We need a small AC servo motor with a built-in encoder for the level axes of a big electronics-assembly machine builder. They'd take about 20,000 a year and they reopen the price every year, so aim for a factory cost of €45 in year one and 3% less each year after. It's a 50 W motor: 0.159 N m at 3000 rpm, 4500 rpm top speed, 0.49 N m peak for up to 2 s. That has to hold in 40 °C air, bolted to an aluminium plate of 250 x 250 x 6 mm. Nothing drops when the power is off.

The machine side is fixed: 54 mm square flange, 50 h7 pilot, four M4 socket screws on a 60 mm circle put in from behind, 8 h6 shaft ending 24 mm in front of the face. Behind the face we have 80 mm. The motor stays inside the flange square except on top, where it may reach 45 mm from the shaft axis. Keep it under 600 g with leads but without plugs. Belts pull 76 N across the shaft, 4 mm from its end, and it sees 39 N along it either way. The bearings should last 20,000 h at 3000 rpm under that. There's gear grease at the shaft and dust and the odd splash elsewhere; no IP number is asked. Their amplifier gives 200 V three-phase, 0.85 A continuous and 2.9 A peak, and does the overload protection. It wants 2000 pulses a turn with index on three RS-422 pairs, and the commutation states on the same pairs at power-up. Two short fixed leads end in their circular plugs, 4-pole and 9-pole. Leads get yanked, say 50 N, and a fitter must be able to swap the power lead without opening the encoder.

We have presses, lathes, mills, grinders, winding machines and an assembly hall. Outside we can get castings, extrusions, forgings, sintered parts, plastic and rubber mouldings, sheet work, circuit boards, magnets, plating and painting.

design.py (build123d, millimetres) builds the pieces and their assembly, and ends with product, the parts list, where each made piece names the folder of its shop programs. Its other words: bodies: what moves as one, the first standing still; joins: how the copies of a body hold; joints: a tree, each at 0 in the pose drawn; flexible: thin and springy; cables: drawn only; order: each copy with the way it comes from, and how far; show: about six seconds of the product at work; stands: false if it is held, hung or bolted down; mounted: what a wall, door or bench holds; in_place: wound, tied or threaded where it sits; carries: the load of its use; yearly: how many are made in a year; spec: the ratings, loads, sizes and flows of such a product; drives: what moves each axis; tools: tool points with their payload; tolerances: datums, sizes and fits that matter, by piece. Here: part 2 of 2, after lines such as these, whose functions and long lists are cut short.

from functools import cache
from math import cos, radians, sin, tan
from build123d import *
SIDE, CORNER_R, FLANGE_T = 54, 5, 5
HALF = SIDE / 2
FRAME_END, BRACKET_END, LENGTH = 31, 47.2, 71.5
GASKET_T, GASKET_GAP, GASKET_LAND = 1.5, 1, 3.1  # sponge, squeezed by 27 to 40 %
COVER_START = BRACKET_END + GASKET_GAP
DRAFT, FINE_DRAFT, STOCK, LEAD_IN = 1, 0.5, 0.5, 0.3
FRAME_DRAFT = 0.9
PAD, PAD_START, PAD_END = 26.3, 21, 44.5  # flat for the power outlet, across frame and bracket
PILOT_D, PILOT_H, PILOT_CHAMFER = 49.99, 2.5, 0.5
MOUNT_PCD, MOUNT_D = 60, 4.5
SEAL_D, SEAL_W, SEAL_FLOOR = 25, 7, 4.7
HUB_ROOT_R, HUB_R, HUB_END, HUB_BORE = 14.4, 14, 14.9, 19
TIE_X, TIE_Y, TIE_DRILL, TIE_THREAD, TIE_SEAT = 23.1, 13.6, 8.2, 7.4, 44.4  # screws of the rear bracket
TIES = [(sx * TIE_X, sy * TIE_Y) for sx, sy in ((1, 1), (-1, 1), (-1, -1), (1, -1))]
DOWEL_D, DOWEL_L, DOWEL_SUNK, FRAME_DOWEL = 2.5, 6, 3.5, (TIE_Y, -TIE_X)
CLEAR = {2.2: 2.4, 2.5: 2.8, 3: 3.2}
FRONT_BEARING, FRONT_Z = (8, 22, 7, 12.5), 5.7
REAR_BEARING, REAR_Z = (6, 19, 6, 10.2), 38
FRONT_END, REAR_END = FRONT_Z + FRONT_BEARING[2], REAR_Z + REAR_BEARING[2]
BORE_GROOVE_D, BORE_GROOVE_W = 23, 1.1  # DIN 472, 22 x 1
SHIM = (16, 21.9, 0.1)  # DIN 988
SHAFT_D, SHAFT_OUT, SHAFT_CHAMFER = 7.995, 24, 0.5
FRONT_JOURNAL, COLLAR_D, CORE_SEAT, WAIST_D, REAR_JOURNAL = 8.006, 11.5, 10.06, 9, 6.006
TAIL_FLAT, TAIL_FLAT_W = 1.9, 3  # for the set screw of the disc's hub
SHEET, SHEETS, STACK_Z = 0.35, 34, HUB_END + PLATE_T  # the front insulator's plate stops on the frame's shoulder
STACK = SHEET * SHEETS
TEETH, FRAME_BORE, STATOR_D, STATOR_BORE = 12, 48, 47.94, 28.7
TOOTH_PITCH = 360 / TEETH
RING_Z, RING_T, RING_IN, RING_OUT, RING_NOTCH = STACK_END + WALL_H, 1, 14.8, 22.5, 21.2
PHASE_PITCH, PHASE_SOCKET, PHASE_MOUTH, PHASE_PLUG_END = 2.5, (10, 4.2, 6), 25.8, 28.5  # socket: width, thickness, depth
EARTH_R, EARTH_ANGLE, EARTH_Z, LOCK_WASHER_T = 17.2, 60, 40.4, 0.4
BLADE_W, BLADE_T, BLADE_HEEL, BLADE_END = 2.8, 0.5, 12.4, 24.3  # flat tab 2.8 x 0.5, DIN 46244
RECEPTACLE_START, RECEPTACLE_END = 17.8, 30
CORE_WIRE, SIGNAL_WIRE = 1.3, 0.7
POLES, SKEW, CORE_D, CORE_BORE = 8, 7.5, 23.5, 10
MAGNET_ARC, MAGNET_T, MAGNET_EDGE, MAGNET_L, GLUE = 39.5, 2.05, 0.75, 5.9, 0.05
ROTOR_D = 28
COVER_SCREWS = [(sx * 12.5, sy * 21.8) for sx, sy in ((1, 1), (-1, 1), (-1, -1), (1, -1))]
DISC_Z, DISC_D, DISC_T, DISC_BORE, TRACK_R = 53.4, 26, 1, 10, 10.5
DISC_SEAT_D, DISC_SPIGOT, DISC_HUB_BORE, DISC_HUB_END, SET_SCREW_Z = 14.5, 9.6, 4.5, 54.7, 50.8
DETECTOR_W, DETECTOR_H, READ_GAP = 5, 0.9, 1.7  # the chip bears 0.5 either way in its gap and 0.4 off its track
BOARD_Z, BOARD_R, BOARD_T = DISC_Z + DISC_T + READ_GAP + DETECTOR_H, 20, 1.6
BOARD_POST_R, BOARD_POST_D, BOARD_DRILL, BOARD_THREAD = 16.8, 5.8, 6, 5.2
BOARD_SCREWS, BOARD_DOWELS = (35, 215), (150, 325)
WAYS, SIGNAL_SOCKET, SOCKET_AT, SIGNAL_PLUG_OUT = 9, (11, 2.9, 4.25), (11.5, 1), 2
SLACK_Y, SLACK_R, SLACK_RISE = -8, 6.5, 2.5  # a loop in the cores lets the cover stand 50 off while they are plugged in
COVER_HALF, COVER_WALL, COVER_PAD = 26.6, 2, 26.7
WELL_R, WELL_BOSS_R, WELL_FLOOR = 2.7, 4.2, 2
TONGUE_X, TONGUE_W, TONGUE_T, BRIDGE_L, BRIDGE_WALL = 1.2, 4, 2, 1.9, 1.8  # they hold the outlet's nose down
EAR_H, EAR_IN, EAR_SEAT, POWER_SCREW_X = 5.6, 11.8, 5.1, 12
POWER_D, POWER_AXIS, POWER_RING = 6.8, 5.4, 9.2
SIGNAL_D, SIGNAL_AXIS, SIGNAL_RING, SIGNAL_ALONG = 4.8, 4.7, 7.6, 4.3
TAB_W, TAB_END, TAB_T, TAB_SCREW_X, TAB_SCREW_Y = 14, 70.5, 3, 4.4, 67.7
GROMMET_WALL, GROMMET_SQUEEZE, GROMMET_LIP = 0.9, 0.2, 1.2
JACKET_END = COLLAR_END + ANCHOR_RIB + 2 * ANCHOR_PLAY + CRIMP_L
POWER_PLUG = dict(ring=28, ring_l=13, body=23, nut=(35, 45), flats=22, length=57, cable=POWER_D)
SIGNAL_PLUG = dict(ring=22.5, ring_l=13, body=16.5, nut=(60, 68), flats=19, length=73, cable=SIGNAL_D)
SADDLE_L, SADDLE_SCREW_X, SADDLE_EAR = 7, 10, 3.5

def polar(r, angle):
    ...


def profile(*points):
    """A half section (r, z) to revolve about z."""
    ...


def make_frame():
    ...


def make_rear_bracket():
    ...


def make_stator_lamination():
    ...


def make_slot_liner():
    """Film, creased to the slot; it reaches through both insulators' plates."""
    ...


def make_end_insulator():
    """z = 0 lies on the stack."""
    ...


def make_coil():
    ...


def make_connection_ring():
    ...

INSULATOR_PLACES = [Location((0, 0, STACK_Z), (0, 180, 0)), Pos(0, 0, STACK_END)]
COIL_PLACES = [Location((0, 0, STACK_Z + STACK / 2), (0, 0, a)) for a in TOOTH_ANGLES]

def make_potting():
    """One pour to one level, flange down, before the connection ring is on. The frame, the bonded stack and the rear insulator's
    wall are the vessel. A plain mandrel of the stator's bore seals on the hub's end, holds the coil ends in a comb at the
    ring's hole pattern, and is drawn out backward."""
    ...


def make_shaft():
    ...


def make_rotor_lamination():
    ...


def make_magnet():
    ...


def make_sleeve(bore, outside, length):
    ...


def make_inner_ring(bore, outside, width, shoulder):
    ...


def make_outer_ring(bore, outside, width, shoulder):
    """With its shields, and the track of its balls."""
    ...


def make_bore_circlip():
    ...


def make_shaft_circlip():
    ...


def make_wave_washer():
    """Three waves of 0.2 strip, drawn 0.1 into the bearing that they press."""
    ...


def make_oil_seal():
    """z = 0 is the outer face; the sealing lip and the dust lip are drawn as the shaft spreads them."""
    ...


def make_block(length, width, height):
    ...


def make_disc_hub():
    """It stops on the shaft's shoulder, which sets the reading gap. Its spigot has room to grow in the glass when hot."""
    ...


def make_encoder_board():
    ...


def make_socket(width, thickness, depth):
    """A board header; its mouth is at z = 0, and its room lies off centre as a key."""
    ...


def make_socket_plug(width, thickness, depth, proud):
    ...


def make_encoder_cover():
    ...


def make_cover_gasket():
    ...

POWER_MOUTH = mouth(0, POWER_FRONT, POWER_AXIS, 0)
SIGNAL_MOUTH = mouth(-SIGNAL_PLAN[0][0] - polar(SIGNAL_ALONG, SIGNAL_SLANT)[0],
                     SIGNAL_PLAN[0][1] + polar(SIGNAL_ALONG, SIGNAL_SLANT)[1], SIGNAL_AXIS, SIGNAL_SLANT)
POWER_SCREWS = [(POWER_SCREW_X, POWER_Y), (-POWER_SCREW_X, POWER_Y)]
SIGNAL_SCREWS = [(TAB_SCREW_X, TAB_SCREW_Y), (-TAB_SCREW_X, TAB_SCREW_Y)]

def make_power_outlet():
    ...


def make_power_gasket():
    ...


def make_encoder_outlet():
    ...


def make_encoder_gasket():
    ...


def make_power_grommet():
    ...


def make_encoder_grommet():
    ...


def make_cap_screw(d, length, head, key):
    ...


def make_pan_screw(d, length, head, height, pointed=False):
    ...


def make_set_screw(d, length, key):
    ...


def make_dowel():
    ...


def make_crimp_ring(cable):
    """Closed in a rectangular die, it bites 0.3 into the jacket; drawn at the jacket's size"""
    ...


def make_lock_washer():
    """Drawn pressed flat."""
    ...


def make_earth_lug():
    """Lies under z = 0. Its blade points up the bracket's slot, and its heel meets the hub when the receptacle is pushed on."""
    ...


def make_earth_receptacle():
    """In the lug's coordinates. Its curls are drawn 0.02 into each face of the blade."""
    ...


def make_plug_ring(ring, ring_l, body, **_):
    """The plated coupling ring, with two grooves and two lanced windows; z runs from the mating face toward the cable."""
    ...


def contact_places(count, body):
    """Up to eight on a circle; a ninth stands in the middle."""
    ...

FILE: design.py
def make_plug_shell(ring, ring_l, body, nut, flats, length, cable):
    r, tail = body / 2, cable / 2 + 3
    with BuildPart() as shell:
        revolve(profile((0, ring_l - 1), (r - 2, ring_l - 1), (r - 2, 1), (r - 1, 1), (r - 1, ring_l), (r + 0.6, ring_l),
                        (r + 0.6, ring_l + 2), (r, ring_l + 2.5), (r, ring_l + 13), (r - 1, ring_l + 15), (r - 1, nut[0]),
                        (tail + 1, nut[0]), (tail + 1, nut[1]), (tail, nut[1] + 2), (tail, length - 1), (tail - 1, length),
                        (cable / 2, length), (cable / 2, nut[1]), (0, nut[1])), Axis.Z)
        with BuildSketch(Plane.XY.offset(ring_l)):  # grip ribs
            with PolarLocations(r, 8, 22.5):
                RectangleRounded(2.2, 2.4, 0.7)
        extrude(amount=10)
        with BuildSketch(Plane.XY.offset(nut[0])) as gland:  # gland nut
            RegularPolygon(flats / 2, 6, major_radius=False)
            fillet(gland.vertices(), 4)
        extrude(amount=nut[1] - nut[0])
        with BuildSketch(Plane.XY.offset(1)):  # key
            with Locations((0, r - 2.2)):
                Rectangle(1.6, 1.6)
        extrude(amount=ring_l - 2)
    return shell.part


def make_plug_contact(d, length):
    with BuildPart() as contact:
        Cylinder(d / 2, length, align=(Align.CENTER, Align.CENTER, Align.MAX))
        fillet(contact.edges().sort_by(Axis.Z)[0], 0.4 * d)
    return contact.part


def make_plug_saddle():
    """Half of the power plug's cable clamp."""
    tail = POWER_D / 2 + 3
    with BuildPart() as saddle:
        with BuildSketch():
            Circle(tail + 2)
            RectangleRounded(2 * SADDLE_SCREW_X + 6, 2 * SADDLE_EAR, 1)
            Circle(tail, mode=Mode.SUBTRACT)
            split(bisect_by=Plane.XZ.offset(-0.5), keep=Keep.BOTTOM)
        extrude(amount=SADDLE_L / 2, both=True)
        with BuildSketch(Plane.XZ):
            with Locations((SADDLE_SCREW_X, 0)):
                Circle(CLEAR[2.5] / 2)
            with Locations((-SADDLE_SCREW_X, 0)):
                Circle(2.5 / 2)
        extrude(amount=-SADDLE_EAR, mode=Mode.SUBTRACT)
    return saddle.part


# ================================================================ Places
AXIS = Plane(origin=(0, 0, HALF), x_dir=(-1, 0, 0), z_dir=(0, 1, 0)).location
FLIP = Rot(180, 0, 0)
POWER_SEAT, SIGNAL_SEAT = Pos(0, 0, HALF + PAD + GASKET_GAP), Pos(0, 0, HALF + COVER_PAD + GASKET_GAP)
POWER_EXIT, SIGNAL_EXIT = POWER_SEAT * POWER_MOUTH.location, SIGNAL_SEAT * SIGNAL_MOUTH.location
UNDER = Pos(0, 0, -(GASKET_GAP + GASKET_T) / 2)  # a gasket is drawn free, into both faces that squeeze it
EARTH = AXIS * Pos(0, 0, EARTH_Z)
EARTH_EYE = EARTH * Pos(*polar(EARTH_R, EARTH_ANGLE), -BLADE_T)
PHASE_PORT = AXIS * Location((0, PHASE_MOUTH, RING_Z + RING_T + PHASE_SOCKET[1] / 2), (-90, 0, 0))
SIGNAL_PORT = AXIS * Pos(*SOCKET_AT, BOARD_Z + BOARD_T + SIGNAL_SOCKET[2])
DOWELS = [(*FRAME_DOWEL, FRAME_END - DOWEL_SUNK), *[(*polar(BOARD_POST_R, a), BOARD_Z - DOWEL_SUNK) for a in BOARD_DOWELS]]
LABEL = Location((HALF, -STOCK, HALF), (0, 0, FRAME_DRAFT)) * Location((0, (FLANGE_T + FRAME_END) / 2, 0), (0, 90, 0))


def plug_place(face, heading, dip, roll):
    return Pos(face) * Rot(0, 0, -heading) * Rot(90 - dip, 0, 0) * Rot(0, 0, roll)


POWER_END = plug_place((62.5, 174, POWER_PLUG["ring"] / 2), 27, 0, 0)
SIGNAL_END = plug_place((34.5, 194.5, 10), -4.5, 24, -15)

POWER_COIL = [
    (-5, 10, 60.5), (-19, 3, 60.5), (-32.5, 7, 57.5), (-43, 24.5, 51.5), (-45.5, 39.5, 50.5), (-43.5, 58, 48.5), (-35, 80, 38),
    (-20, 87.5, 27.5), (1.5, 84, 16), (17.5, 80.5, 15), (32, 73, 25), (33.5, 66.5, 46), (25, 68, 62), (11.5, 73, 71),
    (-3, 78.5, 73), (-20, 82, 67.5), (-37.5, 86, 57), (-53.5, 97.5, 40.5), (-47, 119, 16), (-30, 122, 7.5), (-6, 116.5, 5),
    (16, 107.5, 5), (29, 103, 13), (36.5, 98, 37.5), (29.5, 95.5, 60.5), (14.5, 96, 79), (-7, 97.5, 86), (-25.5, 99, 77.5),
    (-38.5, 102, 58), (-47, 99.5, 37.5), (-46.5, 92.5, 21.5), (-38.5, 85, 10), (-18, 82.5, 4), (-3.5, 88.5, 4.5),
    (14, 102, 13.5)]
SIGNAL_COIL = [
    (-18, 39.5, 64), (-26.5, 28.5, 65.5), (-38.5, 22.5, 61.5), (-46.5, 24.5, 56.5), (-51.5, 34, 50), (-51.5, 45, 44.5),
    (-43.5, 63, 36.5), (-29.5, 77.5, 30.5), (-15.5, 80.5, 21), (7, 81, 8), (29, 82, 13.5), (40, 65, 31.5), (34.5, 53.5, 48),
    (19.5, 52.5, 62.5), (3.5, 58.5, 71), (-12.5, 66, 75.5), (-29, 75, 75), (-45, 91.5, 61.5), (-52, 107, 40.5),
    (-50.5, 127.5, 13), (-32.5, 129.5, 4), (-12, 124.5, 3), (2, 121, 3.5), (27, 122, 14), (35, 119, 35.5), (27.5, 118.5, 52),
    (8, 126.5, 61), (-13, 131.5, 55.5), (-30.5, 133.5, 41.5), (-39.5, 124.5, 25.5), (-38, 107.5, 12), (-26.5, 97.5, 9),
    (-2.5, 91.5, 13.5), (17.5, 88, 13.5), (36.5, 88.5, 21.5), (42.5, 98.5, 33)]
MARKER_AT, MARKER_L = 5, 7


def spot(place, point, way):
    """A point of a cable and its direction, from the coordinates of the piece at that place."""
    start = (place * Pos(*point)).position
    return ["stator", list(start), list(((place * Pos(Vector(point) + Vector(way))).position - start).normalized())]


def lead(exit_place, coil, plug, plug_size):
    """A jacket, from its crimp ring through the grommet and the coil into its plug."""
    out, into = spot(exit_place, (0, 0, GROMMET_LIP), (0, 0, 1)), spot(plug, (0, 0, plug_size["length"]), (0, 0, -1))
    points = [Vector(*p) for p in (out[1], *coil, into[1])]
    ways = [((b - a).normalized() * (c - b).length + (c - b).normalized() * (b - a).length).normalized()
            for a, b, c in zip(points, points[1:], points[2:])]
    return [spot(exit_place, (0, 0, -JACKET_END), (0, 0, 1)), out, *[["stator", list(p), list(w)] for p, w in zip(coil, ways)],
            into, spot(plug, (0, 0, plug_size["nut"][1]), (0, 0, -1))]


POWER_LEAD = lead(POWER_EXIT, POWER_COIL, POWER_END, POWER_PLUG)
SIGNAL_LEAD = lead(SIGNAL_EXIT, SIGNAL_COIL, SIGNAL_END, SIGNAL_PLUG)
MARKER = Plane(origin=tuple(SIGNAL_LEAD[MARKER_AT + 1][1]), z_dir=tuple(SIGNAL_LEAD[MARKER_AT + 1][2])).location


def phase_core(side):
    """From the jacket's end down into its way of the phase plug."""
    return [spot(POWER_EXIT, (-1.5 * side, 0, -JACKET_END), (0, 0, -1)),
            spot(PHASE_PORT, (PHASE_PITCH * side, 0, PHASE_PLUG_END - PHASE_MOUTH), (0, 0, -1))]


def signal_core(k):
    """From the jacket's end down through the cover's window, round the loop behind the board and into way k of the plug."""
    across, column, row = k - (WAYS - 1) / 2, 0.9 * (k // 3 - 1), 0.9 * (k % 3 - 1)
    turn, low, high = SLACK_R - across, SLACK_Y - SOCKET_AT[1], SIGNAL_PLUG_OUT + SLACK_RISE
    return [spot(SIGNAL_EXIT, (-column, row, -JACKET_END), (0, 0, -1)),
            *[spot(SIGNAL_EXIT, (-column, y, -JACKET_END - 3.6 - row), (0, -1, 0)) for y in (-3.6, -9)],
            spot(SIGNAL_PORT, (-SLACK_R - turn, low, high), (0, -1, 0)), spot(SIGNAL_PORT, (-SLACK_R, low - turn, high), (1, 0, 0)),
            *[spot(SIGNAL_PORT, (-across, y, high), (0, 1, 0)) for y in (low, -SLACK_RISE)],
            spot(SIGNAL_PORT, (-across, 0, SIGNAL_PLUG_OUT), (0, 0, -1))]


EARTH_CORE = [*[spot(POWER_EXIT, (0, 1.5, -JACKET_END - run), (0, 0, -1)) for run in (0, 5)],
              *[spot(EARTH, (0, y, -BLADE_T), (0, -1, 0)) for y in (RECEPTACLE_END, RECEPTACLE_END - 3)]]
ROWS = [-SKEW / 2, SKEW / 2]
ROTOR_SHEET_PLACES = [Location((0, 0, STACK_Z + (row * SHEETS // 2 + k + row) * SHEET), (0, 0, skew)) * Rot(180 * row, 0, 0)
                      for row, skew in enumerate(ROWS) for k in range(SHEETS // 2)]

if __name__ == "__main__":
    stator_lamination, rotor_lamination = make_stator_lamination(), make_rotor_lamination()
    insulator, coil, magnet, saddle = make_end_insulator(), make_coil(), make_magnet(), make_plug_saddle()
    liner, dowel, body_screw = make_slot_liner(), make_dowel(), make_cap_screw(2.5, 20, 4.5, 2)
    board_screw, cover_screw, outlet_screw = (make_pan_screw(2.5, length, 5, 2.1) for length in (6, 8, 10))
    tab_screw, power_pin, signal_pin = make_pan_screw(2.2, 10, 4.2, 1.8, True), make_plug_contact(2.4, 9), make_plug_contact(1, 5)
    clamps = [POWER_END * Location((0, 0, POWER_PLUG["length"] - 1.5 - SADDLE_L / 2), (0, 0, a)) for a in (0, 180)]
    assembly = Compound(children=[
        AXIS * make_frame(),  # Frame-1
        AXIS * make_rear_bracket(),  # Rear bracket-1
        *[AXIS * Pos(x, y, TIE_SEAT) * body_screw for x, y in TIES],  # Body screw
        *[AXIS * Pos(place) * dowel for place in DOWELS],  # Dowel
        *[AXIS * Pos(0, 0, STACK_Z + k * SHEET) * stator_lamination for k in range(SHEETS)],  # Stator lamination
        *[AXIS * place * insulator for place in INSULATOR_PLACES],  # End insulator
        *[AXIS * Location((0, 0, HUB_END), (0, 0, k * TOOTH_PITCH)) * liner for k in range(TEETH)],  # Slot liner
        *[AXIS * place * coil for place in COIL_PLACES],  # Stator coil
        AXIS * Pos(0, 0, RING_Z) * make_connection_ring(),  # Connection ring-1
        PHASE_PORT * make_socket(*PHASE_SOCKET),  # Phase socket-1
        PHASE_PORT * make_socket_plug(*PHASE_SOCKET, PHASE_PLUG_END - PHASE_MOUTH),  # Phase plug-1
        AXIS * make_potting(),  # Potting-1
        AXIS * make_shaft(),  # Shaft-1
        *[AXIS * place * rotor_lamination for place in ROTOR_SHEET_PLACES],  # Rotor lamination
        *[AXIS * Location((0, 0, STACK_Z + STACK * (2 * row + 1) / 4), (0, 0, skew + 360 * k / POLES)) * magnet
          for row, skew in enumerate(ROWS) for k in range(POLES)],  # Rotor magnet
        AXIS * Pos(0, 0, STACK_Z) * make_sleeve(CORE_D + 2 * (GLUE + MAGNET_T), ROTOR_D, STACK),  # Rotor wrap-1
        AXIS * Pos(0, 0, FRONT_Z) * make_outer_ring(*FRONT_BEARING),  # Front bearing outer-1
        AXIS * Pos(0, 0, FRONT_Z) * make_inner_ring(*FRONT_BEARING),  # Front bearing inner-1
        AXIS * Pos(0, 0, REAR_Z) * make_outer_ring(*REAR_BEARING),  # Rear bearing outer-1
        AXIS * Pos(0, 0, REAR_Z) * make_inner_ring(*REAR_BEARING),  # Rear bearing inner-1
        AXIS * Pos(0, 0, FRONT_END) * make_sleeve(*SHIM),  # Bearing shim-1
        AXIS * Pos(0, 0, FRONT_END + BORE_GROOVE_W) * make_bore_circlip(),  # Bore circlip-1
        AXIS * Pos(0, 0, FRONT_Z - 0.05) * make_shaft_circlip(),  # Shaft circlip-1
        AXIS * Pos(0, 0, REAR_END - 0.1) * make_wave_washer(),  # Wave washer-1
        AXIS * Pos(0, 0, SEAL_FLOOR - SEAL_W) * make_oil_seal(),  # Oil seal-1
        EARTH * make_earth_lug(),  # Earth lug-1
        EARTH * make_earth_receptacle(),  # Earth receptacle-1
        EARTH_EYE * make_lock_washer(),  # Earth washer-1
        EARTH_EYE * Pos(0, 0, -LOCK_WASHER_T) * FLIP * make_pan_screw(3, 6, 5.6, 2.4),  # Earth screw-1
        AXIS * make_disc_hub(),  # Disc hub-1
        AXIS * Location((TAIL_FLAT + 4, 0, SET_SCREW_Z), (0, 90, 0)) * make_set_screw(3, 4, 1.5),  # Hub set screw-1
        AXIS * Pos(0, 0, DISC_Z) * make_sleeve(DISC_BORE, DISC_D, DISC_T),  # Code disc-1
        AXIS * Pos(0, 0, BOARD_Z) * make_encoder_board(),  # Encoder board-1
        AXIS * Pos(0, -TRACK_R, BOARD_Z - DETECTOR_H) * make_block(DETECTOR_W, DETECTOR_W, DETECTOR_H),  # Photodetector-1
        SIGNAL_PORT * make_socket(*SIGNAL_SOCKET),  # Board socket-1
        SIGNAL_PORT * make_socket_plug(*SIGNAL_SOCKET, SIGNAL_PLUG_OUT),  # Board plug-1
        *[AXIS * Pos(*polar(BOARD_POST_R, a), BOARD_Z + BOARD_T) * board_screw for a in BOARD_SCREWS],  # Board screw
        AXIS * Pos(0, 0, COVER_START) * UNDER * make_cover_gasket(),  # Cover gasket-1
        AXIS * make_encoder_cover(),  # Encoder cover-1
        *[AXIS * Pos(x, y, COVER_START + WELL_FLOOR) * cover_screw for x, y in COVER_SCREWS],  # Cover screw
        POWER_SEAT * UNDER * make_power_gasket(),  # Power gasket-1
        POWER_SEAT * make_power_outlet(),  # Power outlet-1
        POWER_EXIT * make_power_grommet(),  # Power grommet-1
        POWER_EXIT * Pos(0, 0, -JACKET_END) * make_crimp_ring(POWER_D),  # Power crimp ring-1
        *[POWER_SEAT * Pos(x, y, EAR_SEAT) * outlet_screw for x, y in POWER_SCREWS],  # Outlet screw
        SIGNAL_SEAT * UNDER * make_encoder_gasket(),  # Encoder gasket-1
        SIGNAL_SEAT * make_encoder_outlet(),  # Encoder outlet-1
        SIGNAL_EXIT * make_encoder_grommet(),  # Encoder grommet-1
        SIGNAL_EXIT * Pos(0, 0, -JACKET_END) * make_crimp_ring(SIGNAL_D),  # Encoder crimp ring-1
        *[SIGNAL_SEAT * Pos(x, y, TAB_T) * tab_screw for x, y in SIGNAL_SCREWS],  # Tab screw
        MARKER * Pos(0, 0, -MARKER_L / 2) * make_sleeve(SIGNAL_D + 0.6, SIGNAL_D + 1.4, MARKER_L),  # Marker tag-1
        LABEL * make_block(26, 20, 0.1),  # Rating label-1
        POWER_END * make_plug_shell(**POWER_PLUG),  # Power plug-1
        POWER_END * make_plug_ring(**POWER_PLUG),  # Power plug ring-1
        *[POWER_END * Pos(x, y, POWER_PLUG["ring_l"] - 1) * power_pin for x, y in contact_places(4, POWER_PLUG["body"])],  # Power plug pin
        *[place * saddle for place in clamps],  # Power plug saddle
        *[place * Location((SADDLE_SCREW_X, SADDLE_EAR, 0), (-90, 0, 0)) * cover_screw for place in clamps],  # Saddle screw
        SIGNAL_END * make_plug_shell(**SIGNAL_PLUG),  # Encoder plug-1
        SIGNAL_END * make_plug_ring(**SIGNAL_PLUG),  # Encoder plug ring-1
        *[SIGNAL_END * Pos(x, y, SIGNAL_PLUG["ring_l"] - 1) * signal_pin
          for x, y in contact_places(WAYS, SIGNAL_PLUG["body"])],  # Encoder plug pin
    ])


# ================================================================ Product
def copies(name, count):
    return [f"{name}-{k + 1}" for k in range(count)]


def put(names, way=None, travel=60):
    step = {"put": [names] if isinstance(names, str) else names}
    return {**step, "from": list(way), "travel": travel} if way else step


BACK, FRONT, ABOVE, BELOW, LEFT, RIGHT = (0, 1, 0), (0, -1, 0), (0, 0, 1), (0, 0, -1), (-1, 0, 0), (1, 0, 0)
STATOR_SHEETS, ROTOR_SHEETS = copies("Stator lamination", SHEETS), copies("Rotor lamination", SHEETS)
COILS, LINERS, MAGNETS = copies("Stator coil", TEETH), copies("Slot liner", TEETH), copies("Rotor magnet", 2 * POLES)
POWER_PLUG_PARTS = ["Power plug-1", "Power plug ring-1", *copies("Power plug pin", 4), *copies("Power plug saddle", 2),
                    *copies("Saddle screw", 2)]
SIGNAL_PLUG_PARTS = ["Encoder plug-1", "Encoder plug ring-1", *copies("Encoder plug pin", WAYS)]
POWER_UNIT, SIGNAL_UNIT = "circular plug, 3 poles and earth, 250 V 10 A, with cable clamp", "circular plug, 9 poles, shielded, 5 V 3 A"
BLACK_PAINT, BLACK_PLASTIC, PLUG_GREY = "#1f1f21 paint", "#262628 plastic", "#2c3036 plastic"
CORE_COLOURS = ["red", "black", "blue", "brown", "green", "purple", "white", "yellow", "grey"]

product = {
    "name": "AC servo motor, 50 W, 54 mm flange",
    "yearly": 20000,
    "pieces": {
        # The frame's mounting face, pilot and pockets are masked and stay bare
        "Frame": {"folder": "frame", "material": "aluminium A380", "finish": BLACK_PAINT},
        "Rear bracket": {"folder": "rear_bracket", "material": "aluminium A380", "finish": BLACK_PAINT},
        # Both laminations are fully annealed silicon steel with an insulating phosphate coat
        "Stator lamination": {"folder": "stator_lamination", "material": "electrical steel M270-35A", "finish": "steel"},
        "Rotor lamination": {"folder": "rotor_lamination", "material": "electrical steel M270-35A", "finish": "steel"},
        "End insulator": {"folder": "end_insulator", "material": "PBT-GF30 V0", "finish": "white plastic"},
        "Earth lug": {"folder": "earth_lug", "material": "brass C260", "finish": "tin"},
        "Connection ring": {"folder": "connection_ring", "material": "FR4", "finish": "green plastic"},
        "Shaft": {"folder": "shaft", "material": "steel C45", "finish": "steel"},
        "Disc hub": {"folder": "disc_hub", "material": "aluminium 6061-T6", "finish": "aluminium"},
        "Encoder board": {"folder": "encoder_board", "material": "FR4", "finish": "green plastic"},
        "Encoder cover": {"folder": "encoder_cover", "material": "PBT-GF30 V0", "finish": BLACK_PLASTIC},
        "Power outlet": {"folder": "power_outlet", "material": "PBT-GF30 V0", "finish": BLACK_PLASTIC},
        "Encoder outlet": {"folder": "encoder_outlet", "material": "PBT-GF30 V0", "finish": BLACK_PLASTIC},
        "Cover gasket": {"folder": "cover_gasket", "material": "foam", "finish": "black rubber"},
        "Power gasket": {"folder": "power_gasket", "material": "foam", "finish": "black rubber"},
        "Encoder gasket": {"folder": "encoder_gasket", "material": "foam", "finish": "black rubber"},
        "Power grommet": {"folder": "power_grommet", "material": "rubber NBR", "finish": "black rubber"},
        "Encoder grommet": {"folder": "encoder_grommet", "material": "rubber NBR", "finish": "black rubber"},
        # Four coils in series a phase: 464 turns, 7 ohms, 0.24 N m/A cold and 0.22 with the magnets at 100 C
        "Stator coil": {"bought": "enamelled copper wire 0.25, grade 2, class F, 116 turns wound on the tooth", "material": "copper",
                        "finish": "copper", "grams": 2.3},
        "Slot liner": {"bought": "slot insulation tape, class F polyester laminate 0.2 x 14, cut and creased by the inserter",
                       "material": "PET", "finish": "#e6dfc4 plastic"},
        "Potting": {"bought": "two-part epoxy potting resin, mineral-filled, class F", "material": "epoxy",
                    "finish": "#6b6e70 plastic", "grams": 22},
        "Rotor magnet": {"bought": "NdFeB arc magnet N38SH, 8.5 x 5.9 x 2.05, nickel plated", "finish": "nickel", "grams": 0.62},
        "Rotor wrap": {"bought": "aramid fibre band with epoxy, wound on", "material": "fabric", "finish": "#c9a53a plastic"},
        # Order both as 2Z C3: shielded, greased for life, and with clearance left on the k5 journals when the rotor is warm
        "Front bearing outer": {"bought": "BEARING 608"},
        "Front bearing inner": {"bought": "BEARING 608"},
        "Rear bearing outer": {"bought": "BEARING 626"},
        "Rear bearing inner": {"bought": "BEARING 626"},
        "Bearing shim": {"bought": "shim ring DIN 988 16 x 22, picked from 0.1 to 0.4 to leave no play", "material": "spring steel",
                         "finish": "steel"},
        "Bore circlip": {"bought": "circlip DIN 472 22 x 1", "material": "spring steel", "finish": "blackened steel", "flexible": True},
        "Shaft circlip": {"bought": "circlip without lugs for an 8 shaft, 0.8 thick", "material": "spring steel",
                          "finish": "blackened steel", "flexible": True},
        "Wave washer": {"bought": "wave spring washer 14 x 18.4 x 0.2, free height 1.8, 20 N at 1.2", "material": "spring steel",
                        "finish": "blackened steel", "flexible": True},
        "Oil seal": {"bought": "radial shaft seal TC 8 x 25 x 7 with dust lip, NBR", "material": "rubber NBR", "finish": "black rubber",
                     "grams": 5},
        "Earth receptacle": {"bought": "crimp receptacle with detent for a 2.8 x 0.5 tab, 0.5 mm2", "material": "brass C260",
                             "finish": "tin"},
        "Phase socket": {"bought": "keyed side-entry board header, 3 ways, 2.5 pitch, 250 V 3 A, 105 C", "finish": "#e8e0c8 plastic",
                         "grams": 0.3},
        "Phase plug": {"bought": "keyed crimp plug, 3 ways, 2.5 pitch, 250 V 3 A, 105 C", "finish": "white plastic", "grams": 0.3},
        "Code disc": {"bought": "reflective code disc, chrome on glass, 26 x 10 x 1, 256 lines and a position track", "material": "glass",
                      "finish": "chrome"},
        # It reads sine and cosine differentially, regulates its own light, and puts out 2000 pulses a turn with hysteresis, an index,
        # and U, V, W for 8 poles. Zero and the disc's run-out are measured against the back voltage and stored, so nothing is turned.
        "Photodetector": {"bought": "reflective optical encoder chip with emitter and interpolator, QFN 5 x 5, 5 V, -40 to 125 C",
                          "finish": "#3b2440 plastic", "grams": 0.1},
        "Board socket": {"bought": "JST SH header BM09B-SRSS-TB, 50 V 1 A", "finish": "#e8e0c8 plastic", "grams": 0.2},
        "Board plug": {"bought": "JST SH plug SHR-09V-S, 50 V 1 A", "finish": "white plastic", "grams": 0.1},
        "Power crimp ring": {"bought": "strain relief crimp ring for 6.8 cable", "material": "brass C260", "finish": "brass"},
        "Encoder crimp ring": {"bought": "strain relief crimp ring for 4.8 cable", "material": "brass C260", "finish": "brass"},
        "Marker tag": {"bought": "cable marker sleeve 5.4 x 7", "material": "PVC", "finish": "white plastic"},
        "Rating label": {"bought": "self-adhesive polyester label 26 x 20", "material": "PET", "finish": "#9a9a9a plastic"},
        "Power plug": {"bought": POWER_UNIT, "finish": PLUG_GREY, "grams": 28},
        "Power plug ring": {"bought": POWER_UNIT, "finish": "nickel", "grams": 12},
        "Power plug pin": {"bought": POWER_UNIT, "material": "brass C360", "finish": "gold"},
        "Power plug saddle": {"bought": POWER_UNIT, "finish": PLUG_GREY, "grams": 3},
        "Saddle screw": {"bought": POWER_UNIT, "finish": "nickel", "grams": 0.6},
        "Encoder plug": {"bought": SIGNAL_UNIT, "finish": PLUG_GREY, "grams": 22},
        "Encoder plug ring": {"bought": SIGNAL_UNIT, "finish": "nickel", "grams": 5},
        "Encoder plug pin": {"bought": SIGNAL_UNIT, "material": "brass C360", "finish": "gold"},
        # Body, board, hub, cover and outlet screws come with a patch of thread-locking compound
        "Body screw": {"bought": "ISO4762 M2.5x20"},
        "Dowel": {"bought": "ISO2338 2.5x6"},
        "Earth screw": {"bought": "ISO7045 M3x6"},
        "Earth washer": {"bought": "serrated lock washer DIN 6798 A 3.2", "material": "spring steel", "finish": "zinc steel"},
        "Hub set screw": {"bought": "ISO4026 M3x4"},
        "Board screw": {"bought": "ISO7045 M2.5x6"},
        "Cover screw": {"bought": "ISO7045 M2.5x8"},
        "Outlet screw": {"bought": "ISO7045 M2.5x10", "finish": "blackened steel"},
        "Tab screw": {"bought": "TAPPING 2.2x10", "finish": "blackened steel"},
    },
    "bodies": {
        "stator": ["Frame-1", "Rear bracket-1"],
        "rotor": ["Shaft-1", *ROTOR_SHEETS, *MAGNETS, "Rotor wrap-1", "Front bearing inner-1", "Rear bearing inner-1",
                  "Shaft circlip-1", "Disc hub-1", "Hub set screw-1", "Code disc-1"],
    },
    "joins": [
        *[[a, b, "glue"] for stack in (STATOR_SHEETS, ROTOR_SHEETS) for a, b in zip(stack, stack[1:])],  # heat-cured epoxy
        *[[sheet, "Frame-1", "glue"] for sheet in STATOR_SHEETS],  # class F epoxy; the key and the potting take the torque too
        ["End insulator-1", STATOR_SHEETS[0], "glue"], ["End insulator-2", STATOR_SHEETS[-1], "glue"],  # tight against the resin
        *[[name, STATOR_SHEETS[SHEETS // 2], "glue"] for name in LINERS],  # by the potting
        *[[name, "End insulator-2", "tie"] for name in COILS],  # wound over both insulators
        *[[name, "Connection ring-1", "solder"] for name in COILS],
        *[["Potting-1", name, "glue"] for name in ("Frame-1", "End insulator-1", "End insulator-2")],  # it cures on them
        ["Connection ring-1", "End insulator-2", "glue"],
        ["Phase socket-1", "Connection ring-1", "solder"],
        ["Dowel-1", "Frame-1", "press"], ["Dowel-2", "Rear bracket-1", "press"], ["Dowel-3", "Rear bracket-1", "press"],
        *[[sheet, "Shaft-1", "press"] for sheet in ROTOR_SHEETS],  # on the knurl
        *[[name, ROTOR_SHEETS[SHEETS // 4 + k // POLES * SHEETS // 2], "glue"] for k, name in enumerate(MAGNETS)],
        *[["Rotor wrap-1", name, "glue"] for name in MAGNETS],
        ["Front bearing outer-1", "Frame-1", "glue"],  # retaining compound for 175 C
        ["Oil seal-1", "Frame-1", "press"],
        ["Front bearing inner-1", "Shaft-1", "press"], ["Rear bearing inner-1", "Shaft-1", "press"],
        ["Bore circlip-1", "Frame-1", "snap"], ["Shaft circlip-1", "Shaft-1", "snap"],
        # Elastic UV adhesive, Shore A 55, on the seat only; it is cured once a camera has centred the disc's track
        ["Code disc-1", "Disc hub-1", "glue"],
        *[[name, "Encoder board-1", "solder"] for name in ("Photodetector-1", "Board socket-1")],
        # Friction locks, which can be unplugged
        ["Board plug-1", "Board socket-1", "press"], ["Phase plug-1", "Phase socket-1", "press"],
        ["Earth receptacle-1", "Earth lug-1", "press"],
        ["Rating label-1", "Frame-1", "glue"],
    ],
    "joints": [{"name": "shaft", "type": "hinge", "on": "stator", "moves": "rotor", "at": [0, FRONT_Z, HALF], "axis": list(FRONT)}],
    # Direct drive: 0.159 N m at 3000 rpm is 50 W. Hot, the winding gives 0.19 N m at 0.85 A and 0.61 N m at 2.9 A,
    # before seal and bearings take theirs; it needs 145 V for that at the top speed of 4500 rpm.
    # The rating holds in air of 40 C on an aluminium plate of 250 x 250 x 6 (1.5 K/W). Rated torque takes 0.77 A and 16 W in the
    # copper: the housing reaches 70 C and the winding 95 C. Three seconds of peak torque (2.4 A) from there end under 150 C.
    "drives": [{"joint": "shaft", "by": ["Stator coil-1", "Rotor magnet-1"], "rated": 0.159, "peak": 0.49, "speed": 4500 * 6,
                "brake": False}],
    "tools": [{"on": "Shaft-1", "at": [0, 4 - SHAFT_OUT, HALF], "payload_kg": 7.8}],
    "carries": [{"on": ["Shaft-1"], "newtons": 76}, {"on": ["Shaft-1"], "newtons": 39, "way": list(BACK)}],
    # Supply rails, both from the servo amplifier in its own cabinet, which also holds fuses, overload trip, stop circuit and contactor:
    #   U, V, W  200 V three-phase, 0.85 A rated, 2.9 A peak: power plug (10 A), power lead (4 x 0.5 mm2), phase plug and socket (3 A),
    #            connection ring, 12 coils in star
    #   earth    power plug, green core, receptacle, earth lug under its own screw and lock washer on bare metal of the rear bracket
    #   +5 V     0.15 A: encoder plug, encoder lead (4 pairs and shield), board plug, encoder board
    # A, B and index (U, V, W at power-up) return to the amplifier's encoder input on three RS-422 pairs. There is no brake and no fan.
    "cables": [
        {"d": POWER_D, "finish": "black rubber", "through": POWER_LEAD},
        {"d": SIGNAL_D, "finish": "black rubber", "through": SIGNAL_LEAD},
        *[{"d": CORE_WIRE, "finish": f"{colour} plastic", "through": phase_core(side)}
          for side, colour in enumerate(("red", "white", "black"), -1)],
        {"d": CORE_WIRE, "finish": "green plastic", "through": EARTH_CORE},
        *[{"d": SIGNAL_WIRE, "finish": f"{colour} plastic", "through": signal_core(k)} for k, colour in enumerate(CORE_COLOURS)],
    ],
    "order": [
        # The stator pack is gauged under the baking pressure to its drawn height, +0.1 / -0.3; the count of sheets follows the strip
        {"group": "wound stator", "steps": [  # the sheets are stacked on their notches and baked under pressure
            put(STATOR_SHEETS[0]), *[put(sheet, BACK, 10) for sheet in STATOR_SHEETS[1:]],
            put("End insulator-1", FRONT, 20), put("End insulator-2", BACK, 20), put(LINERS, BACK, 30),
            {"put": COILS, "in_place": "wound"}]},
        {"group": "rotor core", "steps": [  # stacked on two pins and baked to one pack
            put(ROTOR_SHEETS[0]), *[put(sheet, BACK, 10) for sheet in ROTOR_SHEETS[1:]]]},
        {"group": "rotor", "steps": [
            put("Shaft-1"), put("@rotor core", BACK),
            put(MAGNETS[:POLES], FRONT), put(MAGNETS[POLES:], BACK),
            {"put": ["Rotor wrap-1"], "in_place": "wound"},
            put(["Rear bearing inner-1", "Rear bearing outer-1"], BACK, 30)]},
        {"group": "ring", "steps": [put("Connection ring-1"), put("Phase socket-1", BACK, 10)]},
        {"group": "bracket", "steps": [
            put("Rear bracket-1"), put(["Dowel-2", "Dowel-3"], BACK, 10),
            put("Earth lug-1", FRONT, 30), put("Earth washer-1", FRONT, 30), put("Earth screw-1", FRONT, 30),
            put("Wave washer-1", FRONT, 30)]},  # grease keeps it in its seat
        {"group": "disc", "steps": [put("Disc hub-1"), put("Code disc-1", BACK, 10)]},
        {"group": "board", "steps": [put("Encoder board-1"), put("Photodetector-1", FRONT, 10), put("Board socket-1", BACK, 10)]},
        # Grommets, crimp rings and the tag are threaded on their lead beforehand, and come in with it
        {"group": "encoder lead", "steps": [put("Encoder outlet-1"), put(["Encoder grommet-1", "Encoder crimp ring-1"], BELOW, 20)]},
        {"group": "cover", "steps": [
            put("Encoder cover-1"), put("Encoder gasket-1", ABOVE, 20),
            {"put": ["@encoder lead"], "path": [[0, BRIDGE_L + 0.1, 0], [0, 0, 20]]}, put(copies("Tab screw", 2), ABOVE, 30)]},
        put("Frame-1"), put("Dowel-1", BACK, 10), put("@wound stator", BACK), {"put": ["Potting-1"], "in_place": "poured"},
        put(["Front bearing outer-1", "Front bearing inner-1"], BACK, 40), put("Bearing shim-1", BACK, 40),
        put("Bore circlip-1", BACK, 40), put("@ring", BACK, 20),
        put("@rotor", BACK, 80),  # a sleeve backs the front bearing's inner ring through the seal's bore
        put("Shaft circlip-1", FRONT, 40), put("Oil seal-1", FRONT, 40),
        put("@bracket", BACK), put(copies("Body screw", 4), BACK),  # liquid sealant on the frame's end
        put("@disc", BACK, 30), put("Hub set screw-1", LEFT, 40),
        put("@board", BACK, 30), put(copies("Board screw", 2), BACK, 30),  # zero is stored now, through the board's test pads
        put("Cover gasket-1", BACK, 30), put("Board plug-1", BACK, 30),  # plugged in the open, with the cover held off on the slack
        put("@cover", BACK, 40), put(copies("Cover screw", 4), BACK, 40),
        put("Power gasket-1", ABOVE, 20), put("Earth receptacle-1", ABOVE, 20), put("Phase plug-1", ABOVE, 20),
        put("Power grommet-1", ABOVE, 20), put("Power crimp ring-1", ABOVE, 20),
        put("Power outlet-1", ABOVE, 20), put(copies("Outlet screw", 2), ABOVE, 30),
        put("Rating label-1", RIGHT, 10), put("Marker tag-1", ABOVE, 20),

        put(POWER_PLUG_PARTS, ABOVE), put(SIGNAL_PLUG_PARTS, ABOVE),
    ],
    "show": [{"move": {"shaft": 90}, "seconds": 0.7}, {"move": {"shaft": 180}, "seconds": 0.7}, {"move": {"shaft": -90}, "seconds": 1},
             {"move": {"shaft": 990}, "seconds": 2.2, "steady": True}, {"move": {"shaft": 0}, "seconds": 1.6}],
    "tolerances": {
        "Shaft": {"features": [{"at": [0, SHAFT_D / 2, -SHAFT_OUT / 2], "size": [-0.004, 0.005]},  # 8 h6
                               {"at": [0, FRONT_JOURNAL / 2, (FRONT_Z + FRONT_END) / 2], "size": [-0.005, 0.001]},  # 8 k5
                               {"at": [0, REAR_JOURNAL / 2, (REAR_Z + REAR_END) / 2], "size": [-0.005, 0]}]},  # 6 k5
        "Frame": {"features": [{"at": [0, PILOT_D / 2, -PILOT_H / 2], "size": [-0.015, 0.01]}]},  # 50 h7
    },
    "stands": False, "mounted": ["Frame-1"],  # four M4 screws of the driven machine hold the flange
    "spec": {
        "grams": 530,
        "volts": 200, "watts": 50,
        "mates": [["Frame-1", f"PCD {MOUNT_PCD}"]],
        "loads": [{"on": "Shaft-1", "newtons": 76, "way": [0, 0, -1], "at": [0, 4 - SHAFT_OUT, HALF]},
                  {"joint": "shaft", "newton_metres": 0.49},
                  *[{"on": name, "newtons": 50, "way": list(ABOVE), "at": list(place.position)}  # a jerk on each lead
                    for name, place in (("Power outlet-1", POWER_EXIT), ("Encoder outlet-1", SIGNAL_EXIT))]],
    },
}
